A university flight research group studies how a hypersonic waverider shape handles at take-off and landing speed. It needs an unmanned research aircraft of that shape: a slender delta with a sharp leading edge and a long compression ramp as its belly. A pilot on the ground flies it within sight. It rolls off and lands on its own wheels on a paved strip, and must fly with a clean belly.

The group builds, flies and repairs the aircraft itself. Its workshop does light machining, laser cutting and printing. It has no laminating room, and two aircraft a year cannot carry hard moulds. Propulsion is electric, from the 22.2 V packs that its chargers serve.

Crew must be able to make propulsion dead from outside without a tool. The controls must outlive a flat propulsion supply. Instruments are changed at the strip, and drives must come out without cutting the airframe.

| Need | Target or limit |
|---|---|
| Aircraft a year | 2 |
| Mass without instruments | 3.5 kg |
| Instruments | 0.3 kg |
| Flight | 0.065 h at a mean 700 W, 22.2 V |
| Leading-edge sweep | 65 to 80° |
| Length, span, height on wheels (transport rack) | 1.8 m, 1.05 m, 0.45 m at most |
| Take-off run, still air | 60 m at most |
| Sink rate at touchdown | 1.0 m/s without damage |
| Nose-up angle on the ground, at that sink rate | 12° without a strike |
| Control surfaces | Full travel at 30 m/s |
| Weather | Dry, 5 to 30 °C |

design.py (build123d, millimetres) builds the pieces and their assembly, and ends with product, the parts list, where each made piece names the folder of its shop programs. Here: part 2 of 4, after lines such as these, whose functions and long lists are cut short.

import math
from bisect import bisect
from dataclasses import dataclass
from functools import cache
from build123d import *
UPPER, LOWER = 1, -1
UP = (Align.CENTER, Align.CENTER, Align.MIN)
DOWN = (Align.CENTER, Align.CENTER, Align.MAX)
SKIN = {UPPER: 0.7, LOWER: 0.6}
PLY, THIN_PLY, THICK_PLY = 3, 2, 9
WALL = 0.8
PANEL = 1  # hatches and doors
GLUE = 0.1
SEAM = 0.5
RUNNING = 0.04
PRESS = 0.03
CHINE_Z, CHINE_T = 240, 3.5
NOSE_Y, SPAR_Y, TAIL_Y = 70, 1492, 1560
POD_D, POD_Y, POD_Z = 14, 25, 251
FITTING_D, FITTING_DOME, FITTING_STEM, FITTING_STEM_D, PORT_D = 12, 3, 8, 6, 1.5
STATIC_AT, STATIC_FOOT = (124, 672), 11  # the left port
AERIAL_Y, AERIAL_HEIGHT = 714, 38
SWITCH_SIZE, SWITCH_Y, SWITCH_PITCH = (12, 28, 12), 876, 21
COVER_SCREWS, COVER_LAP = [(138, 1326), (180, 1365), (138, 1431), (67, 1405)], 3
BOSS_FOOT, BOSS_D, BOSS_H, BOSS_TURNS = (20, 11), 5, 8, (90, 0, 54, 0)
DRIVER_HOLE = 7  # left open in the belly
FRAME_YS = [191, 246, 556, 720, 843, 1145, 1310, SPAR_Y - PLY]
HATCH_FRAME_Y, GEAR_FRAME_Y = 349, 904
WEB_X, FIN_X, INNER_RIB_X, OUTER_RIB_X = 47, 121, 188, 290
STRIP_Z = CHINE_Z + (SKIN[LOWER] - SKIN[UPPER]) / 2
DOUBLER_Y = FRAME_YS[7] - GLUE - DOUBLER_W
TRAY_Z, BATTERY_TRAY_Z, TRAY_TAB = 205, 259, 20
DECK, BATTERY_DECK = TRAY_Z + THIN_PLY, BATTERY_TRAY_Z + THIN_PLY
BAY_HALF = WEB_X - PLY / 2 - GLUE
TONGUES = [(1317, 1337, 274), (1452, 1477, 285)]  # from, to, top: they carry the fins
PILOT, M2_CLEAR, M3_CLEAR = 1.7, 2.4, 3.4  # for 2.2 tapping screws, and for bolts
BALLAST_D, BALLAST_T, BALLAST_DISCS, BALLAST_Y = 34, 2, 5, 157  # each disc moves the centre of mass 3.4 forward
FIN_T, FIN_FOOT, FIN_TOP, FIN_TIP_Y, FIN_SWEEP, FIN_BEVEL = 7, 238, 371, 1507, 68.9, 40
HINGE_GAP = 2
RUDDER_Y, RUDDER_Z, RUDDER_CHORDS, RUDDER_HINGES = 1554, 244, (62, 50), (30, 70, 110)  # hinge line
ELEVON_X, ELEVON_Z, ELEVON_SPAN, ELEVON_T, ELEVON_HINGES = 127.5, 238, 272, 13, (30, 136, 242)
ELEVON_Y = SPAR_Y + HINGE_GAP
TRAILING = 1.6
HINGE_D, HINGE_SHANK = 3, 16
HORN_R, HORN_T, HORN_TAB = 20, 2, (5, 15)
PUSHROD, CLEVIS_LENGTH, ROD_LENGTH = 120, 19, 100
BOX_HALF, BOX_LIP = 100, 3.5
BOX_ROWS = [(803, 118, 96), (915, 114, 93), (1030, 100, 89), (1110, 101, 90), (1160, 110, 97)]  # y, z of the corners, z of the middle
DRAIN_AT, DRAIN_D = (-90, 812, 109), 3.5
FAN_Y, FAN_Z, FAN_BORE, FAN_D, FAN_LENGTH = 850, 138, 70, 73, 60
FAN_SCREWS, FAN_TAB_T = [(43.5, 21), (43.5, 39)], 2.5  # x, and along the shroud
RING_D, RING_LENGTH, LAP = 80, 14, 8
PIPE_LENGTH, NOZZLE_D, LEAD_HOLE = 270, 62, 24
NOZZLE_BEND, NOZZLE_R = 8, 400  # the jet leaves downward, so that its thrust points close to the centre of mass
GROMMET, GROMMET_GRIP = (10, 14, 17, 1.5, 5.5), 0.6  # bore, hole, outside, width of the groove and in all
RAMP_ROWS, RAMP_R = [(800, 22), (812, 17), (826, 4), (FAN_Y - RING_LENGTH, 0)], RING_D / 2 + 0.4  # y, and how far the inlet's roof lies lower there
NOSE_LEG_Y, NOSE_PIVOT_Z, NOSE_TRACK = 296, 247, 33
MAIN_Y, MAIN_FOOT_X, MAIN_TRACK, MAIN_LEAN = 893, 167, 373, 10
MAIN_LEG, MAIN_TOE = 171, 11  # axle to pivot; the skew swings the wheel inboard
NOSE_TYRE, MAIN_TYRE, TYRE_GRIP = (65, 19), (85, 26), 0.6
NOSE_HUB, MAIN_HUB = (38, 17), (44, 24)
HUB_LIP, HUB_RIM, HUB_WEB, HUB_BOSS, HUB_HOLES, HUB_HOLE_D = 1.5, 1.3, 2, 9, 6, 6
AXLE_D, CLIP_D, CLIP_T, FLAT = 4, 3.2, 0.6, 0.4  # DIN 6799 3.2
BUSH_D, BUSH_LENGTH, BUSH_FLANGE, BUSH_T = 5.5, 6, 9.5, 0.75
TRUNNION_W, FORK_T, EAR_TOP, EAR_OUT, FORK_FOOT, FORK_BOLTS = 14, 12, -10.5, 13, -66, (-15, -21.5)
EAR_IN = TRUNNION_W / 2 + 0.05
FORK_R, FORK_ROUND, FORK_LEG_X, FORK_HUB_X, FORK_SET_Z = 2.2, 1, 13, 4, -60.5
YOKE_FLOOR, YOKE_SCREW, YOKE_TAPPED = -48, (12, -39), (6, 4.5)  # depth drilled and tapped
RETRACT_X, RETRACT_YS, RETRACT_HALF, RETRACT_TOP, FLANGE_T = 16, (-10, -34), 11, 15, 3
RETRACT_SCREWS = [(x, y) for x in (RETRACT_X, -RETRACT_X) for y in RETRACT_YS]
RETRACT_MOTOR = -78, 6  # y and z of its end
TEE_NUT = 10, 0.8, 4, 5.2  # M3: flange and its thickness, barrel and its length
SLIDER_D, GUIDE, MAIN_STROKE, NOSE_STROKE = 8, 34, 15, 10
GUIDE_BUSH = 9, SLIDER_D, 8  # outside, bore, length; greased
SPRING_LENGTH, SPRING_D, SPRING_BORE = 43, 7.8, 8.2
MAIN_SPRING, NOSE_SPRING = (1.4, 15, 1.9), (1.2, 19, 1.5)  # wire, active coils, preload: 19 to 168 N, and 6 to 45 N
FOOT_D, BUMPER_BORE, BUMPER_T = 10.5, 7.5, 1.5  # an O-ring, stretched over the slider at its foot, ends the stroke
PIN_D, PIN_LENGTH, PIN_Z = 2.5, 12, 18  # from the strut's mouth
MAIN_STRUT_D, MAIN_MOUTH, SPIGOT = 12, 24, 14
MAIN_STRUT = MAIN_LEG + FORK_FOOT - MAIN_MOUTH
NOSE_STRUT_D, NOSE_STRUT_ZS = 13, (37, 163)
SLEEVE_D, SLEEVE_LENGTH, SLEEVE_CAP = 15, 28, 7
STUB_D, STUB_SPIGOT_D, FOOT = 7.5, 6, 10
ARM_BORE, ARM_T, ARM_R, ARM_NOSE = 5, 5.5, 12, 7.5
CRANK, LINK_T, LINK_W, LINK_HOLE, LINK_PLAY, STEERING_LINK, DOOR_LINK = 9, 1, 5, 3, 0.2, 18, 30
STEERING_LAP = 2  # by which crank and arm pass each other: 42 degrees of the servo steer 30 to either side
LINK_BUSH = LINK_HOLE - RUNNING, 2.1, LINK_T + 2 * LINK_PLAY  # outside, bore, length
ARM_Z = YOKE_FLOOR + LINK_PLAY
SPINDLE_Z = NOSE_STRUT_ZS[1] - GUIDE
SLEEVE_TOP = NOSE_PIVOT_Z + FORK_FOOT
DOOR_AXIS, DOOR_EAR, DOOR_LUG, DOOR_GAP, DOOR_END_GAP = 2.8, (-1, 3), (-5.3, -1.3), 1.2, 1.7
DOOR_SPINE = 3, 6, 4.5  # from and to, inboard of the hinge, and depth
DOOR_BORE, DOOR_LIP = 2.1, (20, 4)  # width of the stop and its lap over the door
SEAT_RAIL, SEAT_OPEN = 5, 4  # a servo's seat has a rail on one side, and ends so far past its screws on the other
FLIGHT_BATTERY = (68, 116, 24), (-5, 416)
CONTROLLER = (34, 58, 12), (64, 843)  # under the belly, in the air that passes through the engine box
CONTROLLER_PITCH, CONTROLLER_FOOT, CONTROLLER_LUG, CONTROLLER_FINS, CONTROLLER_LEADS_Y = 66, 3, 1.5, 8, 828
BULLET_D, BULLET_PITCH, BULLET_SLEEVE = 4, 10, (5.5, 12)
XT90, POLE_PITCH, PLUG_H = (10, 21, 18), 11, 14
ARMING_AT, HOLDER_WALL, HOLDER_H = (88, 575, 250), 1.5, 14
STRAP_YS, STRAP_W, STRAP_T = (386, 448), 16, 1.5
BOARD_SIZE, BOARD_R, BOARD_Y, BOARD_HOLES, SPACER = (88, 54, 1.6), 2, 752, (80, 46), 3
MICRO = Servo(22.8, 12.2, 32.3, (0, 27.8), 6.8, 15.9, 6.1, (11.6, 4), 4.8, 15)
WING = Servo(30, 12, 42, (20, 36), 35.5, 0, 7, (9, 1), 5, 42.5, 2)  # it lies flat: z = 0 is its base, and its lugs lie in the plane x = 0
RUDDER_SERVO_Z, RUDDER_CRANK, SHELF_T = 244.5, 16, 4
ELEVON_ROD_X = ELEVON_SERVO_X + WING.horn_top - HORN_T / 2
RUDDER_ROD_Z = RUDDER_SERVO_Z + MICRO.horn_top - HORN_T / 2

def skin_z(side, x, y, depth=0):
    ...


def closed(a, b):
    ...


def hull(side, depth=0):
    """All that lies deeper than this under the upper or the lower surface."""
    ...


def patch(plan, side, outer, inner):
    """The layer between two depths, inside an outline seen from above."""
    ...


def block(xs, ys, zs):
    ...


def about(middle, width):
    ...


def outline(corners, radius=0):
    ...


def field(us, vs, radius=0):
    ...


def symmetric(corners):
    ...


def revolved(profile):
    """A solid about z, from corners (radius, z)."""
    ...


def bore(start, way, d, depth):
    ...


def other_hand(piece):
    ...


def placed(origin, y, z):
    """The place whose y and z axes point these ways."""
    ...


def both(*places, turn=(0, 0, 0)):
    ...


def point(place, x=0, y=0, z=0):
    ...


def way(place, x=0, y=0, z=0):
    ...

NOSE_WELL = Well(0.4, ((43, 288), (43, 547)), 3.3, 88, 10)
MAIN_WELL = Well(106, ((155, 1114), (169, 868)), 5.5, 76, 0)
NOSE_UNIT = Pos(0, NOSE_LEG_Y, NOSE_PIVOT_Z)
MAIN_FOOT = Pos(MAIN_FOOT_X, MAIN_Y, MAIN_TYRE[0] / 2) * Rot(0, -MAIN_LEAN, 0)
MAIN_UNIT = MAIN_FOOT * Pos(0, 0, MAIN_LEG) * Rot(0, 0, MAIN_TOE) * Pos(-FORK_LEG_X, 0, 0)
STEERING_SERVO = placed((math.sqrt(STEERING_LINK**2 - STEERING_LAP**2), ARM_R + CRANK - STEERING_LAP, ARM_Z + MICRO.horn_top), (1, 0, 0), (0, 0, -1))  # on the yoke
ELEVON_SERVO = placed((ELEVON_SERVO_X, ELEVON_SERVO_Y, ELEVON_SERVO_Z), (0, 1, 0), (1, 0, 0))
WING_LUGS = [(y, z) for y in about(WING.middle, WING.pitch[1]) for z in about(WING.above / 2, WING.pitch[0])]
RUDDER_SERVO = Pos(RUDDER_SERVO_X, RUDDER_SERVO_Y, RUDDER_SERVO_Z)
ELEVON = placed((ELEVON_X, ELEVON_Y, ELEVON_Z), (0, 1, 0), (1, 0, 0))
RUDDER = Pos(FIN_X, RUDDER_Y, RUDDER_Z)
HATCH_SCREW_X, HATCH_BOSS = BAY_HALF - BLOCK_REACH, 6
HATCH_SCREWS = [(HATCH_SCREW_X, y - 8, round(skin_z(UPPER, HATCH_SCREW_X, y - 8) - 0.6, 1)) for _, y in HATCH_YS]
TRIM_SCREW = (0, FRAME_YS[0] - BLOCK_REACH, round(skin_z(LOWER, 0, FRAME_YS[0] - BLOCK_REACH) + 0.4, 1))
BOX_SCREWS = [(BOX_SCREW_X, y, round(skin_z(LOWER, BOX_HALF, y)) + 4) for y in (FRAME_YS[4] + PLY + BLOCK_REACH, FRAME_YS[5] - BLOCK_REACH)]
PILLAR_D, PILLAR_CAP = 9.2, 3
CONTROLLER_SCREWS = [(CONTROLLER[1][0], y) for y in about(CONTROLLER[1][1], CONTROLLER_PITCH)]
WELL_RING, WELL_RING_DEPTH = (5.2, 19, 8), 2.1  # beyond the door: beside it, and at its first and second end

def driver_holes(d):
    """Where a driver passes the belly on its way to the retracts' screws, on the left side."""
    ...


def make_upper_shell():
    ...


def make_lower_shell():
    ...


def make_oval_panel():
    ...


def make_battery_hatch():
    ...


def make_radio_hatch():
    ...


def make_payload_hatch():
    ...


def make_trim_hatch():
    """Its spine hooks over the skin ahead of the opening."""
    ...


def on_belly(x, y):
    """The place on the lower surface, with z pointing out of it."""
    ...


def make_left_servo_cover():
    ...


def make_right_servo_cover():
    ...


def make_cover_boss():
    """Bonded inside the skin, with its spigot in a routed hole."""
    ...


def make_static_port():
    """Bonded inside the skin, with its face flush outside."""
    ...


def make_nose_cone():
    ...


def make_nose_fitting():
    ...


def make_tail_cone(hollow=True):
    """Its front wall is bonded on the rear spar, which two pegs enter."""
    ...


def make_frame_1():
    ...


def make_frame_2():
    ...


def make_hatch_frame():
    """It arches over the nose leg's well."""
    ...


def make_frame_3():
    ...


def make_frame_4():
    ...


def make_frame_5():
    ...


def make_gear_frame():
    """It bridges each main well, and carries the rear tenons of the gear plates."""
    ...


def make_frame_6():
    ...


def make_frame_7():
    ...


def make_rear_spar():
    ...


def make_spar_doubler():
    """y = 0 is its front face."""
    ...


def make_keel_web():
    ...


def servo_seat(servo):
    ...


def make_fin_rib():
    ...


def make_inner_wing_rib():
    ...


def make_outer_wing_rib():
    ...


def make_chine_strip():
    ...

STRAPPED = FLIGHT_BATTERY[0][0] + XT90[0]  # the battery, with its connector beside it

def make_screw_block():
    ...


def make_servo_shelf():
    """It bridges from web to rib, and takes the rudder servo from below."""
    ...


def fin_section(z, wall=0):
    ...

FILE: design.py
def make_left_fin():
    xs, back = about(FIN_X, FIN_T), RUDDER_Y - HINGE_GAP
    with BuildPart() as wing:
        add(block(about(FIN_X, 20), (FRAME_YS[5] - 20, SPAR_Y), (FIN_FOOT - 1, FIN_TOP)))
        add(hull(UPPER, -GLUE), mode=Mode.INTERSECT)
    with BuildPart() as part:
        loft([fin_section(FIN_FOOT), fin_section(FIN_TOP)], ruled=True)
        with BuildPart(mode=Mode.SUBTRACT):  # hollow, but for ribs, sockets and hinge bosses
            loft([fin_section(FIN_FOOT - 1, WALL), fin_section(FIN_TOP - WALL, WALL)], ruled=True)
            for y in (1395, 1510):
                add(block(xs, about(y, WALL), (0, FIN_TOP)), mode=Mode.SUBTRACT)
            for y0, y1, top in TONGUES:
                add(block(xs, (y0 - 1.5, y1 + 1.5), (0, top + 1)), mode=Mode.SUBTRACT)
            for z in RUDDER_HINGES:
                add(block(xs, (back - HINGE_SHANK + 4, back), about(RUDDER_Z + z, 6)), mode=Mode.SUBTRACT)
        for y0, y1, top in TONGUES:
            add(block(about(FIN_X, PLY + 2 * GLUE), (y0 - 0.3, y1 + 0.3), (0, top + 2)), mode=Mode.SUBTRACT)
        for z in RUDDER_HINGES:
            add(bore((FIN_X, back, RUDDER_Z + z), (0, -1, 0), HINGE_D + GLUE, HINGE_SHANK), mode=Mode.SUBTRACT)
        add(wing.part, mode=Mode.SUBTRACT)
        with Locations((0, 0, GLUE)):
            add(make_tail_cone(hollow=False), mode=Mode.SUBTRACT)
    return part.part


def make_right_fin():
    return other_hand(make_left_fin())


def surface_section(z, thick, chord, wall=0):
    bevel = 0.32 * thick
    end = chord if not wall else bevel + (chord - bevel) * (thick / 2 - wall - 0.4) / (thick / 2 - TRAILING / 2)
    corners = [(0.5, -0.5 + 1.3 * wall), (thick / 2 - wall, bevel + wall / 2), (0.4 if wall else TRAILING / 2, end)]
    return (Pos(0, 0, z) * outline(symmetric(corners))).face()


def control_surface(thick, chords, span, hinges, horn):
    """z is the hinge line. Hollow and open at the root, with a boss and a rib at each hinge and a slot for the horn."""
    xs = about(0, thick)
    with BuildPart() as part:
        loft([surface_section(0, thick, chords[0]), surface_section(span, thick, chords[1])], ruled=True)
        with BuildPart(mode=Mode.SUBTRACT):
            loft([surface_section(0, thick, chords[0], WALL), surface_section(span - WALL, thick, chords[1], WALL)], ruled=True)
            for z in hinges:
                add(block(about(0, 5.5), (-1, 12), about(z, 5.5)), mode=Mode.SUBTRACT)
                add(block(xs, (-1, 12), about(z, WALL)), mode=Mode.SUBTRACT)
            add(block(xs, (-1, HORN_TAB[1] + 1.5), about(horn, HORN_T + 2.5)), mode=Mode.SUBTRACT)
        for z in hinges:
            add(bore((0, -1, z), (0, 1, 0), HINGE_D + GLUE, HINGE_SHANK + 1.5), mode=Mode.SUBTRACT)
        add(block(xs, (HORN_TAB[0] - GLUE, HORN_TAB[1] + GLUE), about(horn, HORN_T + 2 * GLUE)), mode=Mode.SUBTRACT)
    return part.part


def make_elevon():
    return control_surface(ELEVON_T, (TAIL_Y - ELEVON_Y,) * 2, ELEVON_SPAN, ELEVON_HINGES, ELEVON_ROD_X - ELEVON_X)


def make_rudder():
    return control_surface(FIN_T, RUDDER_CHORDS, FIN_TOP - RUDDER_Z, RUDDER_HINGES, RUDDER_ROD_Z - RUDDER_Z)


def control_horn(thick):
    foot = thick / 2 + GLUE
    with BuildPart() as part:
        with BuildSketch() as sketch:
            add(outline([(foot, 2), (HORN_R - 3, -3), (HORN_R + 3, -3), (HORN_R + 3, 2), (foot + 2, HORN_TAB[1] + 2), (foot, HORN_TAB[1] + 2)]))
            fillet(sketch.vertices().group_by(Axis.X)[-1], 2.5)
            add(field((2.5 - foot, foot), HORN_TAB))
            with Locations((HORN_R, 0)):
                Circle(1.05, mode=Mode.SUBTRACT)
        extrude(amount=HORN_T / 2, both=True)
    return part.part


def make_elevon_horn():
    return control_horn(ELEVON_T)


def make_rudder_horn():
    return control_horn(FIN_T)


# ---- Engine box

def box_section(y, corner, middle, wall=0):
    x, top = BOX_HALF - wall, TRAY_Z + wall
    floor = Edge.make_three_point_arc((-x, y, corner + 0.7 * wall), (0, y, middle + wall), (x, y, corner + 0.7 * wall))
    return Face(closed(floor, Edge.make_line((-x, y, top), (x, y, top))))


def pipe_d(z):
    """The jet pipe's bore, so far behind the fan."""
    return FAN_BORE + (NOZZLE_D - FAN_BORE) * z / PIPE_LENGTH


def make_engine_box():
    saddle = BOX_ROWS[-1][0] - 4
    with BuildPart() as part:
        loft([box_section(*row) for row in BOX_ROWS])
        add(bore(DRAIN_AT, (0, 0, 1), DRAIN_D, 10))
        with BuildPart(mode=Mode.SUBTRACT):
            loft([box_section(*row, WALL) for row in BOX_ROWS])
            for row, inward in ((BOX_ROWS[0], 1), (BOX_ROWS[-1], -1)):  # a lip stiffens each mouth
                add(block(about(0, 3 * BOX_HALF), about(row[0], 10), (0, CHINE_Z)), mode=Mode.SUBTRACT)
                extrude(box_section(*row, BOX_LIP), amount=6, dir=(0, inward, 0))
            for s in (1, -1):
                for x, y, _ in BOX_SCREWS:
                    add(bore((s * x, y, 0), (0, 0, 1), PILLAR_D, CHINE_Z), mode=Mode.SUBTRACT)
                for x, along in FAN_SCREWS:  # posts for the fan's tabs
                    add(bore((s * x, FAN_Y + along, 0), (0, 0, 1), 6, FAN_Z - FAN_TAB_T / 2), mode=Mode.SUBTRACT)
                add(block(about(s * FAN_SCREWS[0][0], 1.5), [FAN_Y + along for _, along in FAN_SCREWS], (0, FAN_Z - 4)), mode=Mode.SUBTRACT)
                with BuildSketch(Plane.YZ.offset(s * FAN_SCREWS[0][0])):  # rib along the floor
                    add(outline([(BOX_ROWS[0][0], 0), (BOX_ROWS[0][0], 101), (FAN_Y + FAN_LENGTH, 108), (saddle, 102), (saddle, 0)]))
                extrude(amount=0.75, both=True, mode=Mode.SUBTRACT)
            add(block(about(0, 36), about(saddle, 2), (0, FAN_Z - 22)), mode=Mode.SUBTRACT)  # saddle for the pipe
            add(bore((0, saddle - 2, FAN_Z), (0, 1, 0), pipe_d(saddle - FAN_Y - FAN_LENGTH) + 2 * (WALL + GLUE), 4))
        add(hull(LOWER, -0.3), mode=Mode.SUBTRACT)
        add(bore(DRAIN_AT, (0, 0, 1), PORT_D, 10), mode=Mode.SUBTRACT)
        for x, y, z in BOX_SCREWS:
            for s in (1, -1):
                add(bore((s * x, y, z), (0, 0, -1), PILLAR_D - 0.4, 14))
                add(bore((s * x, y, 0), (0, 0, 1), 6.2, z - PILLAR_CAP), mode=Mode.SUBTRACT)
                add(bore((s * x, y, 0), (0, 0, 1), 3.6, z), mode=Mode.SUBTRACT)
        with Locations(*[(s * x, FAN_Y + along, FAN_Z) for x, along in FAN_SCREWS for s in (1, -1)]):
            Hole(PILOT / 2, 10)
    return part.part


def ramp_room(radius):
    with BuildPart() as part:
        for y, drop in RAMP_ROWS:
            with BuildSketch(Plane((0, y, FAN_Z - drop), x_dir=(0, 0, -1), z_dir=(0, 1, 0))):
                Circle(radius)
        loft()
        extrude(part.faces().sort_by(Axis.Y)[-1], amount=FRAME_YS[4] - GLUE - RAMP_ROWS[-1][0])
    return part.part


def make_inlet_ramp():
    """It roofs the belly's opening up to the intake ring, and so shuts the hull off from the fan."""
    with BuildPart() as roof:
        add(ramp_room(RAMP_R + 1.5 * WALL))
        add(hull(LOWER, 1), mode=Mode.INTERSECT)
    with BuildPart() as part:
        add(patch(field(about(0, 2 * BAY_HALF - SEAM), (RAMP_ROWS[0][0] - 2, FRAME_YS[4] - GLUE)), LOWER, SKIN[LOWER] + GLUE, SKIN[LOWER] + GLUE + WALL))
        add(roof.part)
        add(ramp_room(RAMP_R), mode=Mode.SUBTRACT)
    return part.part


def make_intake_ring():
    outer, seat = RING_D / 2, FAN_D / 2 + GLUE
    with BuildPart() as part:
        with BuildSketch(Plane.XZ):
            with BuildLine():
                Polyline((FAN_BORE / 2, 4 - RING_LENGTH), (FAN_BORE / 2, 0), (seat, 0), (seat, LAP), (seat + 1.2, LAP), (seat + 1.2, 6 - RING_LENGTH),
                         (outer, 1.5 - RING_LENGTH), (outer, -RING_LENGTH), (FAN_BORE / 2 + 4, -RING_LENGTH))
                RadiusArc((FAN_BORE / 2 + 4, -RING_LENGTH), (FAN_BORE / 2, 4 - RING_LENGTH), 4)
            make_face()
        revolve(axis=Axis.Z)
    return part.part


def make_jet_pipe():
    seat = FAN_D / 2 + GLUE
    with BuildPart() as part:
        add(revolved([(seat, -LAP), (seat + WALL, -LAP), (seat + WALL, 1), (pipe_d(5) / 2 + WALL, 5), (NOZZLE_D / 2 + WALL, PIPE_LENGTH),
                      (NOZZLE_D / 2, PIPE_LENGTH), (FAN_BORE / 2, 0), (seat, 0)]))
        revolve(part.faces().sort_by(Axis.Z)[-1], Axis((0, NOZZLE_R, PIPE_LENGTH), (-1, 0, 0)), NOZZLE_BEND)
        with BuildSketch(Plane.YZ):
            with Locations((0, LEAD_HOLE)):
                Circle(GROMMET[1] / 2)  # for the motor's leads
        extrude(amount=FAN_D, mode=Mode.SUBTRACT)
    return part.part


# ---- Doors and wells

def door(well):
    """Built shut. An ear at each end takes a pivot pin; the first carries the horn."""
    foot = PANEL / 2 - DOOR_AXIS
    with BuildPart() as part:
        add(patch(well.plan(radius=1.5), LOWER, 0, PANEL))
        near, far = (well.corners(-well.inset - off, -2, -2) for off in DOOR_SPINE[:2])
        add(patch(outline([*near, *far[::-1]]), LOWER, PANEL / 2, DOOR_SPINE[2]))
        for end in (0, 1):
            with BuildSketch(Plane(well.hinge(end)).offset(DOOR_EAR[0])):
                Circle(LINK_W / 2)
                add(field(about(0, LINK_W), (foot, 0)))
                if end == 0:
                    SlotCenterPoint(well.crank / 2, well.crank, LINK_W)
                    with Locations(well.crank):
                        Circle(3)
                        Circle(1.5, mode=Mode.SUBTRACT)  # M2 heat-set insert
                Circle(DOOR_BORE / 2, mode=Mode.SUBTRACT)
            extrude(amount=DOOR_EAR[1] - DOOR_EAR[0])
            inboard = -well.hand if end else well.hand
            with BuildSketch(Plane(well.hinge(end)).offset(1.2)):
                add(outline([(inboard * 1.6, 1), (inboard * 7, -1.6), (inboard * 7, foot), (inboard * 1.6, foot)]))  # gusset
            extrude(amount=DOOR_EAR[1] - 1.2)
    return part.part


def make_left_nose_door():
    return door(NOSE_WELL)


def make_right_nose_door():
    return other_hand(door(NOSE_WELL))


def make_left_main_door():
    return door(MAIN_WELL)


def make_right_main_door():
    return other_hand(door(MAIN_WELL))


def well_frame(well, twin=False):
    """A ring bonded round the opening, with the door's two lugs, its stop, and a stand that the servo enters from outboard."""
    stand = sorted((well.hand * (MICRO.width / 2 + SEAT_RAIL), -well.hand * SEAT_OPEN))
    aft, (lip_w, lap) = max(y for _, y in well.ends), DOOR_LIP
    lip = field(about(0, 2 * lip_w) if twin else (well.inner, well.inner + lip_w), (aft - lap, aft + 6), 1)
    with BuildPart() as fittings:
        for end in (0, 1):
            with Locations(well.hinge(end) * Pos(0, 0, DOOR_LUG[0])):
                Cylinder(3.2, DOOR_LUG[1] - DOOR_LUG[0], align=UP)
        with BuildSketch(Plane(well.servo)):
            add(field(stand, (-DOOR_LINK - 8, MICRO.middle + MICRO.ears / 2 + 1), 2))
            add(servo_seat(MICRO), mode=Mode.SUBTRACT)
        extrude(amount=-SHELF_T)
        add(hull(LOWER, 1), mode=Mode.INTERSECT)
    pins = [well.hinge(end) * Pos(0, 0, DOOR_LUG[0]) for end in (0, 1)]
    with BuildSketch() as ring:
        add(well.plan(*WELL_RING, 3))
        add(well.plan(DOOR_GAP + 1, DOOR_END_GAP + 1, DOOR_END_GAP + 1, 1), mode=Mode.SUBTRACT)
        reliefs = driver_holes(DRIVER_HOLE + 2)
        add([reliefs, reliefs.mirror(Plane.YZ)], mode=Mode.SUBTRACT)
    with BuildPart() as part:
        add(patch(ring.sketch, LOWER, SKIN[LOWER] + GLUE, WELL_RING_DEPTH))
        add(patch(lip, LOWER, PANEL + RUNNING, WELL_RING_DEPTH + SEAM))
        add(fittings.part)
        if twin:
            add(other_hand(fittings.part))
        with Locations(*(both(*pins) if twin else pins)):
            Cylinder(DOOR_BORE / 2, 6, align=UP, mode=Mode.SUBTRACT)
    return part.part


def make_nose_well_frame():
    return well_frame(NOSE_WELL, twin=True)


def make_left_well_frame():
    return well_frame(MAIN_WELL)


def make_right_well_frame():
    return other_hand(well_frame(MAIN_WELL))


def link(length):
    with BuildPart() as part:
        with BuildSketch():
            SlotCenterPoint((0, length / 2), (0, length), LINK_W)
            with Locations((0, 0), (0, length)):
                Circle(LINK_HOLE / 2, mode=Mode.SUBTRACT)
        extrude(amount=LINK_T)
    return part.part


def make_link_bush():
    """The link's screw tightens on it, and the link turns round it."""
    return make_ring(*LINK_BUSH)


def make_door_link():
    return link(DOOR_LINK)


def make_steering_link():
    return link(STEERING_LINK)


# ---- Legs

def fork_profile():
    outer = FORK_LEG_X + MAIN_STRUT_D / 2
    return outline([(EAR_IN, EAR_TOP), (outer, EAR_TOP), (outer, FORK_FOOT), (FORK_HUB_X, FORK_FOOT), (FORK_HUB_X, -57), (-EAR_OUT, -28),
                    (-EAR_OUT, EAR_TOP), (-EAR_IN, EAR_TOP), (-EAR_IN, -27), (EAR_IN, -51)], FORK_R)


def yoke_profile():
    return outline(symmetric([(7, YOKE_FLOOR), (11.5, -32), (EAR_IN, -27), (EAR_IN, EAR_TOP), (EAR_OUT, EAR_TOP), (EAR_OUT, -25.5), (17.5, -31),
                              (7.5, -62), (7.5, FORK_FOOT)]), FORK_R)


def forked(profile):
    """Two ears that straddle a retract's trunnion; the bolts pass through the first and screw into the second."""
    with BuildPart() as part:
        extrude(Plane.XZ * profile, amount=FORK_T / 2, both=True)
        fillet(part.faces().filter_by(Plane.XZ).edges(), FORK_ROUND)
        for z in FORK_BOLTS:
            add(bore((0, 0, z), (-1, 0, 0), 3.2, 20), mode=Mode.SUBTRACT)
            add(bore((0, 0, z), (1, 0, 0), 3, 20), mode=Mode.SUBTRACT)  # M3
    return part.part


def make_main_fork():
    with BuildPart() as part:
        add(forked(fork_profile()))
        add(bore((FORK_LEG_X, 0, FORK_FOOT), (0, 0, 1), SLIDER_D, SPIGOT + 0.5), mode=Mode.SUBTRACT)
        add(bore((FORK_LEG_X, 0, FORK_SET_Z), (-1, 0, 0), 3, FORK_LEG_X), mode=Mode.SUBTRACT)  # M3
    return part.part


def make_nose_yoke():
    with BuildPart() as part:
        add(forked(yoke_profile()))
        add(bore((0, 0, FORK_FOOT), (0, 0, 1), GUIDE_BUSH[0], 20), mode=Mode.SUBTRACT)
        for x in about(0, 2 * YOKE_SCREW[0]):
            add(bore((x, FORK_T / 2, YOKE_SCREW[1]), (0, -1, 0), 2, YOKE_TAPPED[1]), mode=Mode.SUBTRACT)  # M2
            add(bore((x, FORK_T / 2, YOKE_SCREW[1]), (0, -1, 0), 1.6, YOKE_TAPPED[0]), mode=Mode.SUBTRACT)
    return part.part


CHAMFER = 0.4
STRUT_BORE = GUIDE + SPRING_LENGTH
NOSE_STRUT = NOSE_STRUT_ZS[1] - NOSE_STRUT_ZS[0]
SLOT_START, SLOT_W = GUIDE - PIN_Z - PIN_D / 2, PIN_D + 0.06  # for a solid pin, ISO 2338
MAIN_SLOT, NOSE_SLOT = MAIN_STROKE + PIN_D + 1, NOSE_STROKE + PIN_D
SLIDER_AXLE, SLIDER_SHOULDER = GUIDE + MAIN_MOUTH, GUIDE + MAIN_STROKE + BUMPER_T
SPINDLE_NECK = NOSE_PIVOT_Z + ARM_Z - SPINDLE_Z
SPINDLE_PIN = SLEEVE_TOP - SLEEVE_CAP / 2 - SPINDLE_Z
SPINDLE_FLAT = SPINDLE_NECK + 0.8
STRUT_FLAT = about(MAIN_STRUT + FORK_SET_Z - FORK_FOOT, 5)
STUB_TOP, STUB_SEAT = NOSE_STRUT_ZS[0] - NOSE_TYRE[0] / 2, SPIGOT + 2


def stepped(z0, *steps):
    """The outside of a turned piece, from z0 through steps (diameter, to z), with both ends chamfered."""
    corners = []
    for d, z in steps:
        corners += [(d / 2, corners[-1][1] if corners else z0), (d / 2, z)]
    (r0, _), (r1, z1) = corners[0], corners[-1]
    return [(r0 - CHAMFER, z0), (r0, z0 + CHAMFER), *corners[1:-1], (r1, z1 - CHAMFER), (r1 - CHAMFER, z1)]


def bar(profile):
    return revolved([(0, profile[0][1]), *profile, (0, profile[-1][1])])


MAIN_STRUT_PROFILE = stepped(0, (MAIN_STRUT_D, MAIN_STRUT), (SLIDER_D - RUNNING, MAIN_STRUT + SPIGOT))
NOSE_STRUT_PROFILE = [*stepped(0, (NOSE_STRUT_D, NOSE_STRUT))[:2], (NOSE_STRUT_D / 2, NOSE_STRUT - 14), (5, NOSE_STRUT)]
SLIDER_PROFILE = stepped(0, (SLIDER_D - 2 * RUNNING, SLIDER_SHOULDER), (FOOT_D, SLIDER_AXLE + FOOT))  # with room for its hard coat
SPINDLE_PROFILE = stepped(0, (SLIDER_D - RUNNING, SPINDLE_NECK), (ARM_BORE - RUNNING, SPINDLE_NECK + ARM_T + 0.5))
STUB_PROFILE = stepped(-FOOT, (STUB_D, STUB_TOP), (STUB_SPIGOT_D + PRESS, STUB_TOP + SPIGOT))
SLEEVE_PROFILE = [(SLEEVE_D / 2, -SLEEVE_LENGTH), *stepped(-SLEEVE_LENGTH, (SLEEVE_D, 0))[2:]]
SLEEVE_BORE = NOSE_STRUT_D + 0.4


def cross_hole(z, d, lean=0):
    along = Vector(1, 0, 0).rotate(Axis.Y, -lean)
    return bore(Vector(0, 0, z) - along * 10, along, d, 20)


def strut(profile, pin_angle=0):
    """z runs from the mouth, where the slider enters."""
    with BuildPart() as part:
        add(bar(profile))
        Cylinder(SPRING_BORE / 2, STRUT_BORE, align=UP, mode=Mode.SUBTRACT)
        Cylinder(GUIDE_BUSH[0] / 2, GUIDE, align=UP, mode=Mode.SUBTRACT)  # a bush at each end
        add(cross_hole(PIN_Z, PIN_D).rotate(Axis.Z, pin_angle), mode=Mode.SUBTRACT)
    return part.part


def main_strut(hand):
    """The flat for the fork's set screw keeps the wheel straight."""
    with BuildPart() as part:
        add(strut(MAIN_STRUT_PROFILE, 90 - hand * MAIN_TOE))
        add(block(about(0, SLIDER_D), (-SLIDER_D, FLAT - SLIDER_D / 2), STRUT_FLAT), mode=Mode.SUBTRACT)
    return part.part


def make_left_strut():
    return main_strut(1)


def make_right_strut():
    return main_strut(-1)


def make_nose_strut():
    with BuildPart() as part:
        add(strut(NOSE_STRUT_PROFILE))
        with Locations((0, 0, NOSE_STRUT)):
            Hole(STUB_SPIGOT_D / 2, STUB_SEAT)
    return part.part


def slider(profile, slot):
    """z runs from the end that the spring presses on. The strut's pin runs in the slot."""
    with BuildPart() as part:
        add(bar(profile))
        with BuildSketch(Plane.YZ):
            with Locations((0, SLOT_START + slot / 2)):
                SlotOverall(slot, SLOT_W, rotation=90)
        extrude(amount=SLIDER_D, both=True, mode=Mode.SUBTRACT)
    return part.part


def make_main_slider():
    with BuildPart() as part:
        add(slider(SLIDER_PROFILE, MAIN_SLOT))
        add(cross_hole(SLIDER_AXLE, AXLE_D, MAIN_LEAN), mode=Mode.SUBTRACT)
        add(bore((0, 0, SLIDER_AXLE), (0, 0, 1), 3, FOOT), mode=Mode.SUBTRACT)  # M3
    return part.part


def make_steering_spindle():
    with BuildPart() as part:
        add(slider(SPINDLE_PROFILE, NOSE_SLOT))
        add(cross_hole(SPINDLE_PIN, PIN_D), mode=Mode.SUBTRACT)
        add(block(about(0, 6), (-4, FLAT - ARM_BORE / 2), (SPINDLE_FLAT, SPINDLE_NECK + 8)), mode=Mode.SUBTRACT)  # flat
    return part.part


def make_nose_sleeve():
    with BuildPart() as part:
        add(bar(SLEEVE_PROFILE))
        Hole(SLIDER_D / 2)
        add(bore((0, 0, -SLEEVE_CAP), (0, 0, -1), SLEEVE_BORE, SLEEVE_LENGTH), mode=Mode.SUBTRACT)
        add(cross_hole(-SLEEVE_CAP / 2, PIN_D), mode=Mode.SUBTRACT)
    return part.part


def make_axle_stub():
    with BuildPart() as part:
        add(bar(STUB_PROFILE))
        add(cross_hole(0, AXLE_D), mode=Mode.SUBTRACT)
        Cylinder(1.5, FOOT, align=DOWN, mode=Mode.SUBTRACT)  # M3
    return part.part


def arm_profile():
    with BuildSketch() as sketch:
        Circle(5)
        add(field(about(0, 5.6), (-ARM_NOSE, ARM_R + 2.8), 1))
        fillet([v for v in sketch.vertices() if abs(v.Y) < 4.5 and abs(v.X) < 3], FORK_R)
    return sketch.sketch


def make_steering_arm():
    with BuildPart() as part:
        extrude(arm_profile(), amount=ARM_T)
        Hole(ARM_BORE / 2)
        with Locations((0, ARM_R)):
            Hole(1)  # M2
        add(bore((0, 0, ARM_T / 2), (0, -1, 0), 3, ARM_NOSE), mode=Mode.SUBTRACT)  # M3
    return part.part


BRACKET_T = 2.5


def make_steering_bracket():
    """The servo enters its seat from behind."""
    (x, y, z), back = STEERING_SERVO.position, FORK_T / 2
    with BuildPart() as part:
        with BuildSketch(Plane.XY.offset(z)):
            add(outline([(-15, back), (15, back), (x + 12, back + 2), (x + 12, y + SEAT_OPEN), (-6, y + SEAT_OPEN), (-15, back + SEAT_RAIL)]))
        extrude(amount=SHELF_T)
        extrude(STEERING_SERVO * servo_seat(MICRO), amount=-SHELF_T, mode=Mode.SUBTRACT)
        for at in about(0, 2 * YOKE_SCREW[0]):
            add(block(about(at, 6), (back, back + BRACKET_T), (YOKE_SCREW[1] - 3, z)))
            add(bore((at, back, YOKE_SCREW[1]), (0, 1, 0), 2.4, BRACKET_T), mode=Mode.SUBTRACT)
    return part.part


def clip_zs(hub, middle=0):
    """The middles of the two clips that keep a wheel on its axle."""
    return about(middle, hub[1] + 2 * BUSH_T + CLIP_T + 0.3)


MAIN_AXLE_FLAT = MAIN_FOOT_X - MAIN_TRACK / 2
MAIN_SHIM_Z, *MAIN_CLIPS = clip_zs(MAIN_HUB)  # no groove weakens the axle between wheel and leg
NOSE_CLIPS = [z for middle in about(0, NOSE_TRACK) for z in clip_zs(NOSE_HUB, middle)]
MAIN_AXLE_PROFILE = stepped(MAIN_AXLE_FLAT - 5.5, (AXLE_D - RUNNING, 15))
NOSE_AXLE_PROFILE = stepped(-28, (AXLE_D - RUNNING, 28))
GROOVE_W, FLAT_LENGTH = CLIP_T + 0.05, 5


def axle(profile, clips, flat):
    with BuildPart() as part:
        add(bar(profile))
        with Locations(*[(0, 0, z) for z in clips]):
            Cylinder(AXLE_D, GROOVE_W, mode=Mode.SUBTRACT)
            Cylinder(CLIP_D / 2, GROOVE_W)
        add(block(about(0, AXLE_D), (-AXLE_D, FLAT - AXLE_D / 2), about(flat, FLAT_LENGTH)), mode=Mode.SUBTRACT)
    return part.part


def make_main_axle():
    return axle(MAIN_AXLE_PROFILE, MAIN_CLIPS, MAIN_AXLE_FLAT)


def make_nose_axle():
    return axle(NOSE_AXLE_PROFILE, NOSE_CLIPS, 0)


def hub_dish(d):
    """Inner and outer radius of the recess in each face."""
    return HUB_BOSS / 2, d / 2 - HUB_LIP - HUB_RIM


def hub(d, width):
    inner, outer = hub_dish(d)
    with BuildPart() as part:
        Cylinder(d / 2, width)
        Cylinder(d / 2, width - 2 * HUB_LIP, mode=Mode.SUBTRACT)
        Cylinder(d / 2 - HUB_LIP, width)
        with BuildSketch(Plane.XY.offset(HUB_WEB / 2), Plane.XY.offset(-width / 2)):
            Circle(outer)
            Circle(inner, mode=Mode.SUBTRACT)
        extrude(amount=(width - HUB_WEB) / 2, mode=Mode.SUBTRACT)
        Hole(BUSH_D / 2)
        with PolarLocations((inner + outer) / 2, HUB_HOLES):
            Hole(HUB_HOLE_D / 2)
    return part.part


def make_main_hub():
    return hub(*MAIN_HUB)


def make_nose_hub():
    return hub(*NOSE_HUB)


def make_distribution_board():
    with BuildPart() as part:
        with BuildSketch():
            RectangleRounded(*BOARD_SIZE[:2], BOARD_R)
            with GridLocations(*BOARD_HOLES, 2, 2):
                Circle(1.25, mode=Mode.SUBTRACT)
        extrude(amount=BOARD_SIZE[2])
    return part.part


# ---- Bought units

def make_tyre(size, rim):
    """Its bore is under size, and is stretched over the hub."""
    (d, width), seat = size, rim[0] / 2 - TYRE_GRIP
    with BuildPart() as part:
        Cylinder(d / 2, width)
        fillet(part.edges().filter_by(GeomType.CIRCLE), width / 2 - 1)
        Hole(seat)
        fillet(part.edges().filter_by(GeomType.CIRCLE).filter_by(lambda e: abs(e.radius - seat) < 0.01), 1)
        Cylinder(seat, rim[1] - 2 * HUB_LIP)
        Hole(seat - HUB_LIP)
    return part.part


def make_retract_frame():
    half, (motor_y, motor_z) = RETRACT_HALF, RETRACT_MOTOR
    with BuildPart() as part:
        add(block((-half, half), (-40, 8), (-8, RETRACT_TOP)))
        fillet(part.edges().filter_by(Axis.X).group_by(Axis.Y)[-1], 7.9)
        add(block(about(0, TRUNNION_W + 0.4), (-12, 9), (-9, 10)), mode=Mode.SUBTRACT)
        with BuildSketch(Plane.XY.offset(RETRACT_TOP)):
            add(field(about(0, 2 * RETRACT_X + 9), (RETRACT_YS[1] - 4.5, RETRACT_YS[0] + 4.5), 3))
            with Locations(*RETRACT_SCREWS):
                Circle(M3_CLEAR / 2, mode=Mode.SUBTRACT)
        extrude(amount=-FLANGE_T)
        with BuildSketch(Plane.YZ.offset(half - 1.5), Plane.YZ.offset(-half)):  # the track of the lead screw's nut
            with Locations((-20, 1)):
                SlotOverall(24, 3.2)
        extrude(amount=1.5, mode=Mode.SUBTRACT)
        add(block((-9, 9), (-54, -40), about(motor_z, 17)))  # gearbox
        add(bore((0, motor_y, motor_z), (0, 1, 0), 16, 24))  # motor
        add(bore((-half, 0, 0), (1, 0, 0), 5.06, 2 * half), mode=Mode.SUBTRACT)
    return part.part


def make_retract_trunnion():
    with BuildPart() as part:
        add(block(about(0, TRUNNION_W), about(0, FORK_T), (-25.5, 0)))
        Cylinder(FORK_T / 2, TRUNNION_W, rotation=(0, 90, 0))
        Cylinder(2.5, 2 * RETRACT_HALF - 0.6, rotation=(0, 90, 0))
        for z in FORK_BOLTS:
            add(cross_hole(z, 3.2), mode=Mode.SUBTRACT)
    return part.part


def make_servo(servo):
    with BuildPart() as part:
        add(block(about(0, servo.width), about(servo.middle, servo.length), (-servo.below, servo.above)))
        fillet(part.edges().filter_by(Axis.Z), 0.8)
        with BuildSketch():
            add(field(about(0, servo.width), about(servo.middle, servo.ears), 1))
            with Locations(*servo.holes):
                Circle(1.2, mode=Mode.SUBTRACT)
        extrude(amount=servo.ear_t)
        with Locations((0, 0, servo.above + servo.collar[1])):
            Cylinder(servo.collar[0] / 2, servo.collar[1], align=DOWN)
            Hole(servo.spline / 2 + 0.05, 4)
    return part.part


def make_wing_servo():
    with BuildPart() as part:
        add(block(about(0, WING.width), about(WING.middle, WING.length), (0, WING.above)))
        fillet(part.edges().filter_by(Axis.Z), 0.8)
        with BuildSketch(Plane.YZ):
            for z in about(WING.above / 2, WING.pitch[0]):
                add(field(about(WING.middle, WING.ears), about(z, 7), 2))
            with Locations(*WING_LUGS):
                Circle(1.2, mode=Mode.SUBTRACT)
        extrude(amount=WING.ear_t / 2, both=True)
        with Locations((0, 0, WING.above + WING.collar[1])):
            Cylinder(WING.collar[0] / 2, WING.collar[1], align=DOWN)
            Hole(WING.spline / 2 + 0.05, 4)
    return part.part


def make_servo_horn(servo, reach, hole):
    """The output shaft with its horn, which points along y."""
    collar = servo.above + servo.collar[1]
    with BuildPart() as part:
        with Locations((0, 0, servo.horn_top)):
            Cylinder(servo.spline / 2, servo.horn_top - collar + 4, align=DOWN)
            Cylinder(servo.spline / 2 + 1.2, servo.horn_top - collar - 0.5, align=DOWN)
        with BuildSketch(Plane.XY.offset(servo.horn_top)):
            SlotCenterPoint((0, reach / 2), (0, reach), LINK_W)
            with Locations((0, reach)):
                Circle(hole / 2, mode=Mode.SUBTRACT)
        extrude(amount=-HORN_T)
    return part.part


def make_hinge_tongue():
    with BuildPart() as part:
        add(bore((0, -HINGE_GAP, 0), (0, -1, 0), HINGE_D, HINGE_SHANK - HINGE_GAP))
        with BuildSketch():
            SlotCenterPoint((0, -1.5), (0, 0), 1.8)
            Circle(0.45, mode=Mode.SUBTRACT)
        extrude(amount=0.45, both=True)
    return part.part


def make_hinge_fork():
    with BuildPart() as part:
        with BuildSketch():
            SlotCenterPoint((0, 1.5), (0, 0), 1.8)
        extrude(amount=1.15, both=True)
        Box(4, 4, 1, mode=Mode.SUBTRACT)
        Cylinder(0.4, 2)
        add(bore((0, HINGE_GAP, 0), (0, 1, 0), HINGE_D, HINGE_SHANK - HINGE_GAP))
    return part.part


CLEVIS_W = 6


def make_clevis():
    with BuildPart() as part:
        add(block(about(0, CLEVIS_W), (0, 10), about(0, CLEVIS_W)))
        Cylinder(CLEVIS_W / 2, CLEVIS_W)
        add(bore((0, 10, 0), (0, 1, 0), CLEVIS_W - 0.5, CLEVIS_LENGTH - 10))
        Box(10, 16, HORN_T + 0.3, mode=Mode.SUBTRACT)
        Hole(1)
        Cylinder(1.1, CLEVIS_W, align=UP, mode=Mode.SUBTRACT)
        add(bore((0, 8, 0), (0, 1, 0), 3, CLEVIS_LENGTH), mode=Mode.SUBTRACT)
    return part.part


MOTOR_D, MOTOR_ZS, FAN_BLADES = 30, (22, 72), 12


def make_fan_housing():
    with BuildPart() as part:
        Cylinder(FAN_D / 2, FAN_LENGTH, align=UP)
        add(block(about(0, 95), about(0, FAN_TAB_T), (16, 44)))
        Hole(FAN_BORE / 2)
        add(bore((0, 0, MOTOR_ZS[0]), (0, 0, 1), MOTOR_D, MOTOR_ZS[1] - MOTOR_ZS[0]))
        with PolarLocations(0, 4, 45):
            add(block((MOTOR_D / 2 - 1, FAN_BORE / 2 + 0.5), about(0, 1.5), (28, 54)))  # stator vanes
        add(bore((0, 0, MOTOR_ZS[0]), (0, 0, 1), 4.06, 20), mode=Mode.SUBTRACT)
        for x, along in FAN_SCREWS:
            for s in (1, -1):
                add(bore((s * x, -5, along), (0, 1, 0), 2.6, 10), mode=Mode.SUBTRACT)
    return part.part

def make_fan_rotor():
    sections = [(MOTOR_D / 2 - 2, 14, 56), (24, 16, 41), (FAN_BORE / 2 - 1.3, 16, 31)]  # radius, chord, pitch angle
    with BuildPart() as blade:
        for radius, chord, angle in sections:
            with BuildSketch(Plane.YZ.offset(radius)):
                with Locations((0, 12)):
                    Rectangle(chord, 1, rotation=-angle)
        loft()
    with BuildPart() as part:
        with BuildSketch(Plane.XZ):
            with BuildLine():
                Polyline((MOTOR_D / 2, 4), (MOTOR_D / 2, MOTOR_ZS[0] - 1), (2, MOTOR_ZS[0] - 1), (2, MOTOR_ZS[0] + 20), (0, MOTOR_ZS[0] + 20), (0, -24))
                RadiusArc((MOTOR_D / 2, 4), (0, -24), 36)  # spinner
            make_face()
        revolve(axis=Axis.Z)
        with PolarLocations(0, FAN_BLADES):
            add(blade.part)
    return part.part


def make_case(size):
    with BuildPart() as part:
        Box(*size, align=UP)
        fillet(part.edges().filter_by(Axis.Z), 2)
    return part.part


PHASE_SOCKETS = [(k * BULLET_PITCH, CONTROLLER[0][1] / 2, CONTROLLER_FOOT + CONTROLLER[0][2] / 2) for k in (-1, 0, 1)]


def make_speed_controller():
    """It stands on a foot with a lug at each end, and has three sockets for the motor's plugs."""
    _, length, height = CONTROLLER[0]
    with BuildPart() as part:
        add(Pos(0, 0, CONTROLLER_FOOT) * make_case(CONTROLLER[0]))
        with Locations((0, 0, CONTROLLER_FOOT + height)), GridLocations(4, 0, 8, 1):
            Box(1.2, length - 6, CONTROLLER_FINS, align=UP)
        with GridLocations(0, length - 3, 1, 2):
            Box(7, 3, CONTROLLER_FOOT, align=UP)
        with GridLocations(0, CONTROLLER_PITCH, 1, 2):
            Box(7, CONTROLLER_PITCH - length, CONTROLLER_LUG, align=UP)
            Hole(1.5)
        for at in PHASE_SOCKETS:
            add(bore(at, (0, -1, 0), BULLET_D, 9), mode=Mode.SUBTRACT)
    return part.part


def make_phase_plug():
    with BuildPart() as part:
        Cylinder(BULLET_SLEEVE[0] / 2, BULLET_SLEEVE[1], align=UP)
        add(make_rod(BULLET_D, 8))
    return part.part


def make_radio_switch():
    with BuildPart() as part:
        add(make_case(SWITCH_SIZE))
        with Locations((0, 2.5, SWITCH_SIZE[2])):
            Box(3.5, 3.5, 2.5, align=UP)
        with Locations(*[(0, y, SWITCH_SIZE[2]) for y in about(0, SWITCH_PITCH)]):
            Hole(1, 5)  # M2
    return part.part


def make_xt90_socket():
    with BuildPart() as part:
        add(make_case(XT90))
        with Locations((0, 0, XT90[2])), GridLocations(0, POLE_PITCH, 1, 2):
            Hole(2.25, 11)
    return part.part


def make_xt90_plug():
    with BuildPart() as part:
        add(make_case((*XT90[:2], PLUG_H)))
        with GridLocations(0, POLE_PITCH, 1, 2):
            Cylinder(2.25, 10, align=DOWN)
    return part.part


def make_strap(width, height):
    """Round a load of this size and the tray under it."""
    with BuildPart() as part:
        with BuildSketch(Plane.XZ):
            add(field(about(0, width + 2 * STRAP_T), (-THIN_PLY - STRAP_T, height + STRAP_T), STRAP_T))
            add(field(about(0, width), (-THIN_PLY, height)), mode=Mode.SUBTRACT)
        extrude(amount=STRAP_W / 2, both=True)
    return part.part


def make_grommet():
    inside, hole, outside, gap, high = GROMMET
    with BuildPart() as part:
        Cylinder(outside / 2, high)
        Hole(inside / 2)
        fillet(part.edges().filter_by(GeomType.CIRCLE), 1)
        Cylinder(outside, gap, mode=Mode.SUBTRACT)
        add(Pos(0, 0, -gap / 2) * make_ring(hole + GROMMET_GRIP, inside, gap))
    return part.part


def make_aerial():
    return bar([(2, -6), (2, 0), (3, 0), (3, 0.8), (0.7, 2.5), (0.7, AERIAL_HEIGHT - 7), (1.2, AERIAL_HEIGHT - 6), (1.2, AERIAL_HEIGHT)])


def make_ballast():
    return make_ring(BALLAST_D, M3_CLEAR, BALLAST_T)


# ---- Standard parts

M3_WASHER = 7, 3.2, 0.5


def make_ring(outer, inner, length):
    with BuildPart() as part:
        Cylinder(outer / 2, length, align=UP)
        Hole(inner / 2)
    return part.part


def make_insert(d):
    with BuildPart() as part:
        Cylinder((d + 1) / 2, 4, align=DOWN)
        Hole(d / 2)
    return part.part


def make_tee_nut():
    flange, thick, barrel, length = TEE_NUT
    with BuildPart() as part:
        Cylinder(flange / 2, thick, align=UP)
        Cylinder(barrel / 2, length, align=DOWN)
        Hole(1.5)
    return part.part


def make_bumper():
    with BuildPart() as part:
        Torus((BUMPER_BORE + BUMPER_T) / 2, BUMPER_T / 2)
    return part.part


def coil(wire):
    return make_ring(SPRING_D, SPRING_D - 2 * wire, SPRING_LENGTH)


def make_strut_spring():
    return coil(MAIN_SPRING[0])


def make_nose_spring():
    return coil(NOSE_SPRING[0])


def make_bush():
    end = BUSH_T - BUSH_LENGTH
    return revolved([(AXLE_D / 2, end), (BUSH_D / 2 - 0.3, end), (BUSH_D / 2, end + 0.5), (BUSH_D / 2, 0), (BUSH_FLANGE / 2, 0), (BUSH_FLANGE / 2, BUSH_T), (AXLE_D / 2, BUSH_T)])


def make_clip():
    with BuildPart() as part:
        add(make_ring(7, CLIP_D, CLIP_T))
        add(block((0, 4), about(0, 2.7), (0, CLIP_T)), mode=Mode.SUBTRACT)
    return part.part


def make_pin(d, length):
    with BuildPart() as part:
        Cylinder(d / 2, length, align=UP)
        chamfer(part.edges().filter_by(GeomType.CIRCLE), d / 10)
    return part.part


def make_spring_pin():
    with BuildPart() as part:
        add(make_pin(PIN_D, PIN_LENGTH))
        Hole(PIN_D / 2 - 0.5)
        add(block(about(0, 0.3), (0, PIN_D), (0, PIN_LENGTH)), mode=Mode.SUBTRACT)
    return part.part


def make_rod(d, length):
    with BuildPart() as part:
        Cylinder(d / 2, length, align=DOWN)
        chamfer(part.edges().sort_by(Axis.Z)[0], 0.12 * d)
    return part.part


def socketed(screw, top, flats, depth):
    with BuildPart() as part:
        add(screw)
        with BuildSketch(Plane.XY.offset(top)):
            RegularPolygon(flats / 2, 6, major_radius=False)
        extrude(amount=-depth, mode=Mode.SUBTRACT)
    return part.part


def make_cap_screw(length):
    return socketed(bar([(1.15, -length), (1.5, 0.35 - length), (1.5, 0), (2.75, 0), (2.75, 2.7), (2.5, 3)]), 3, 2.5, 1.6)


def make_countersunk_screw(length):
    return socketed(bar([(1.2, -length), (1.5, 0.3 - length), (1.5, -1.86), (3.36, 0)]), 0, 2, 1.3)


def make_set_screw(length):
    return socketed(make_rod(3, length), 0, 1.5, 1.5)


def make_pan_screw(d, length, tip):
    head, high = d / 2 + 1, 0.8 * d
    with BuildPart() as part:
        add(bar([(max(d / 2 - tip, 0.2), -length), (d / 2, tip - length), (d / 2, 0), (head, 0), (head, high / 2), (0.6 * head, high)]))
        with Locations(Pos(0, 0, high), Pos(0, 0, high) * Rot(0, 0, 90)):
            Box(d, 0.5, high, mode=Mode.SUBTRACT)
    return part.part


def make_nut(d, flats, height):
    with BuildPart() as part:
        with BuildSketch():
            RegularPolygon(flats / 2, 6, major_radius=False)
            Circle(d / 2, mode=Mode.SUBTRACT)
        extrude(amount=height)
    return part.part


if __name__ == "__main__":
    AFT, ABOVE, BELOW, OUTBOARD = (0, 1, 0), (0, 0, 1), (0, 0, -1), (1, 0, 0)
    FLIP, HALF_TURN, ALONG_X = Rot(180, 0, 0), (0, 0, 180), Rot(0, 90, 0)
    WELLS = (NOSE_WELL, MAIN_WELL)

    def on_tray(item, deck=DECK):
        return Pos(*item[1], deck)

    # Gear: nose, left, right
    units = [NOSE_UNIT, *both(MAIN_UNIT)]
    forks = [NOSE_UNIT, *both(MAIN_UNIT, turn=HALF_TURN)]
    feet = both(MAIN_FOOT, turn=HALF_TURN)
    mouths = [Pos(0, NOSE_LEG_Y, NOSE_STRUT_ZS[1]) * FLIP, *(p * Pos(0, 0, MAIN_MOUTH) for p in feet)]
    struts = [placed(mouth.position, way(fork, x=1), way(fork, z=1)) for mouth, fork in zip(mouths[1:], forks[1:])]
    nose_foot = Pos(0, NOSE_LEG_Y, NOSE_TYRE[0] / 2)
    nose_axle = placed(nose_foot.position, ABOVE, OUTBOARD)
    nose_wheels = both(nose_axle * Pos(0, 0, NOSE_TRACK / 2))
    main_wheels = both(placed((MAIN_TRACK / 2, MAIN_Y, MAIN_TYRE[0] / 2), ABOVE, OUTBOARD))
    steering_servo = NOSE_UNIT * STEERING_SERVO
    steering_horn = placed(steering_servo.position, (0, -1, 0), BELOW)
    steering_link = placed(point(steering_horn, 0, CRANK, MICRO.horn_top + LINK_PLAY), (-STEERING_SERVO.position.X, STEERING_LAP, 0), BELOW)
    SET_SCREW, SET_POINT = 5, 1.15
    axle_flat = AXLE_D / 2 - FLAT
    leaning_flat = axle_flat / math.cos(math.radians(MAIN_LEAN)) + SET_POINT * math.tan(math.radians(MAIN_LEAN))
    set_screws = [
        nose_foot * FLIP * Pos(0, 0, axle_flat),
        *(p * FLIP * Pos(0, 0, leaning_flat) for p in feet),
        NOSE_UNIT * Pos(0, FLAT - ARM_BORE / 2, ARM_Z + ARM_T / 2) * Rot(90, 0, 0),
        *(p * Pos(FORK_LEG_X - SLIDER_D / 2 + FLAT, 0, FORK_SET_Z) * Rot(0, -90, 0) for p in forks[1:]),
    ]

    # Doors: left nose, left main, right nose, right main
    door_hinges, door_servos = both(*(w.hinge() for w in WELLS)), both(*(w.servo for w in WELLS))
    door_horns, door_links = both(*(w.horn for w in WELLS)), both(*(w.link for w in WELLS))
    link_ends = [p * Pos(0, y, LINK_T + LINK_PLAY) for p, length in [*((p, DOOR_LINK) for p in door_links), (steering_link, STEERING_LINK)] for y in (0, length)]

    # Controls: left elevon, left rudder, right elevon, right rudder
    elevon_crank, rudder_crank = ELEVON_SERVO * Rot(0, 0, -90), RUDDER_SERVO * Rot(0, 0, -90)
    elevon_horn = ELEVON * Pos(0, 0, ELEVON_ROD_X - ELEVON_X)
    rudder_horn = RUDDER * Pos(0, 0, RUDDER_ROD_Z - RUDDER_Z) * Rot(0, 180, 0)
    rod_ends = [(point(elevon_crank, 0, HORN_R, WING.horn_top - HORN_T / 2), point(elevon_horn, x=HORN_R), OUTBOARD),
                (point(rudder_crank, 0, RUDDER_CRANK, MICRO.horn_top - HORN_T / 2), point(rudder_horn, x=HORN_R), ABOVE)]
    rods = both(*(placed(a, b - a, axis) for a, b, axis in rod_ends))
    clevises = [p * end for p in rods for end in (Pos(), Pos(0, PUSHROD, 0) * Rot(*HALF_TURN))]
    surfaces, cranks = both(ELEVON, RUDDER), both(elevon_crank, rudder_crank)
    hinges = [p * Pos(0, 0, z) for p, zs in zip(surfaces, (ELEVON_HINGES, RUDDER_HINGES) * 2) for z in zs]
    servo_screws = [p * Pos(*at, MICRO.ear_t) for p in (*door_servos, steering_servo) for at in MICRO.holes]
    servo_screws += [p * Pos(*at) * FLIP for p in both(RUDDER_SERVO) for at in MICRO.holes]
    mount_screws = both(*(ELEVON_SERVO * Pos(WING.ear_t / 2, y, z) * ALONG_X for y, z in WING_LUGS))

    hatch_screws = [*both(*(Pos(*at) for at in HATCH_SCREWS)), Pos(*TRIM_SCREW) * FLIP]
    cover_screws = both(*(on_belly(*at) for at in COVER_SCREWS))
    controller_screws = [on_belly(*at) for at in CONTROLLER_SCREWS]
    INSIDE = Pos(0, 0, -SKIN[LOWER] - GLUE) * FLIP
    cover_bosses = [*both(*(p * INSIDE * Rot(0, 0, turn) for p, turn in zip(cover_screws, BOSS_TURNS))), *(p * INSIDE * Rot(0, 0, turn) for p, turn in zip(controller_screws, BOSS_TURNS))]
    front_lug, rear_lug = (point(p, z=2 * GLUE) for p in controller_screws)
    controller = placed((front_lug + rear_lug) / 2, rear_lug - front_lug, way(on_belly(*CONTROLLER[1]), x=1).cross(rear_lug - front_lug))
    phase_plugs = [controller * Pos(*at) * Rot(-90, 0, 0) for at in PHASE_SOCKETS]
    grommets = [Pos(pipe_d(LEAD_HOLE) / 2, FAN_Y + FAN_LENGTH + LEAD_HOLE, FAN_Z) * ALONG_X, on_belly(CONTROLLER[1][0], CONTROLLER_LEADS_Y) * Pos(0, 0, -SKIN[LOWER] / 2)]
    battery_socket = placed(((STRAPPED - XT90[0]) / 2, STRAP_YS[0] - XT90[2] / 2, BATTERY_DECK + FLIGHT_BATTERY[0][2] - XT90[1] / 2), ABOVE, AFT)
    arming_socket, MATED = Pos(*ARMING_AT), Pos(0, 0, XT90[2])
    box_screws = both(*(placed(at, (0, s, 0), BELOW) for at, s in zip(BOX_SCREWS, (-1, 1))))
    blocks = [*both(*(placed((x, y, z - HATCH_BOSS), OUTBOARD, ABOVE) for x, y, z in HATCH_SCREWS)), *box_screws, placed(TRIM_SCREW, AFT, BELOW) * Pos(0, 0, -HATCH_BOSS)]
    aerial = Pos(0, AERIAL_Y, skin_z(UPPER, 0, AERIAL_Y))
    ballast = Pos(0, BALLAST_Y, NOSE_PIVOT_Z + RETRACT_TOP) * FLIP
    tee_nuts = [*(p * Pos(*at, RETRACT_TOP + THICK_PLY) for p in units for at in RETRACT_SCREWS), ballast * Pos(0, 0, -THICK_PLY) * FLIP]
    guide_bushes = [*(p * Pos(0, 0, z) for p in mouths for z in (0, GUIDE - GUIDE_BUSH[2])), *(NOSE_UNIT * Pos(0, 0, z) for z in (FORK_FOOT, YOKE_FLOOR - GUIDE_BUSH[2]))]
    BOARD_TOP = DECK + SPACER + BOARD_SIZE[2]
    SWITCH_Z = skin_z(UPPER, 0, SWITCH_Y - SWITCH_PITCH / 2, SKIN[UPPER]) - SWITCH_SIZE[2]

    keel_web, fin_rib, chine_strip, screw_block, shelf = make_keel_web(), make_fin_rib(), make_chine_strip(), make_screw_block(), make_servo_shelf()
    elevon, rudder, fork, door_link = make_elevon(), make_rudder(), make_main_fork(), make_door_link()
    retract, trunnion, spring, bush, clip = make_retract_frame(), make_retract_trunnion(), make_strut_spring(), make_bush(), make_clip()
    micro_servo, short_horn, clevis, hinge_tongue, hinge_fork = make_servo(MICRO), make_servo_horn(MICRO, CRANK, 2), make_clevis(), make_hinge_tongue(), make_hinge_fork()
    short_tapping, long_tapping = make_pan_screw(2.2, 6.5, 1.8), make_pan_screw(2.2, 9.5, 1.8)
    m2x4, m2x6, m2x10 = (make_pan_screw(2, length, 0.25) for length in (4, 6, 10))
    set_screw, thin_nut, m2_nut = make_set_screw(SET_SCREW), make_nut(3, 5.5, 1.5), make_nut(2, 4, 1.6)

    assembly = Compound(children=[
        Pos() * make_upper_shell(),  # Upper shell-1
        Pos() * make_lower_shell(),  # Lower shell-1
        Pos() * make_oval_panel(),  # Oval panel-1
        Pos() * make_battery_hatch(),  # Battery hatch-1
        Pos() * make_radio_hatch(),  # Radio hatch-1
        Pos() * make_payload_hatch(),  # Payload hatch-1
        Pos() * make_trim_hatch(),  # Trim hatch-1
        *[p * make_countersunk_screw(10) for p in hatch_screws],  # Hatch screw
        Pos() * make_left_servo_cover(),  # Left servo cover-1
        Pos() * make_right_servo_cover(),  # Right servo cover-1
        *[p * make_cover_boss() for p in cover_bosses],  # Cover boss
        *[p * Pos(0, 0, WALL + RUNNING) * long_tapping for p in cover_screws],  # Cover screw
        Pos() * make_nose_cone(),  # Nose cone-1
        Pos(0, POD_Y, POD_Z) * Rot(90, 0, 0) * make_nose_fitting(),  # Nose fitting-1
        *[p * make_static_port() for p in both(on_belly(*STATIC_AT) * INSIDE)],  # Static port
        Pos() * make_tail_cone(),  # Tail cone-1
        aerial * make_aerial(),  # Aerial-1
        aerial * Pos(0, 0, -SKIN[UPPER]) * FLIP * make_nut(4, 7, 2),  # Aerial nut-1
        Pos(0, FRAME_YS[0], 0) * make_frame_1(),  # Frame 1-1
        Pos(0, FRAME_YS[1], 0) * make_frame_2(),  # Frame 2-1
        Pos(0, FRAME_YS[2], 0) * make_frame_3(),  # Frame 3-1
        Pos(0, FRAME_YS[3], 0) * make_frame_4(),  # Frame 4-1
        Pos(0, FRAME_YS[4], 0) * make_frame_5(),  # Frame 5-1
        Pos(0, FRAME_YS[5], 0) * make_frame_6(),  # Frame 6-1
        Pos(0, FRAME_YS[6], 0) * make_frame_7(),  # Frame 7-1
        Pos(0, HATCH_FRAME_Y, 0) * make_hatch_frame(),  # Hatch frame-1
        Pos(0, GEAR_FRAME_Y, 0) * make_gear_frame(),  # Gear frame-1
        Pos(0, FRAME_YS[7], 0) * make_rear_spar(),  # Rear spar-1
        *[p * make_spar_doubler() for p in both(Pos(0, DOUBLER_Y, ELEVON_Z), turn=(0, 180, 0))],  # Spar doubler
        *[p * keel_web for p in both(Pos(WEB_X, 0, 0))],  # Keel web
        *[p * fin_rib for p in both(Pos(FIN_X, 0, 0))],  # Fin rib
        *[p * make_inner_wing_rib() for p in both(Pos(INNER_RIB_X, 0, 0))],  # Inner wing rib
        *[p * make_outer_wing_rib() for p in both(Pos(OUTER_RIB_X, 0, 0))],  # Outer wing rib
        *[p * chine_strip for p in both(Pos(0, 0, STRIP_Z), turn=(0, 180, 0))],  # Chine strip
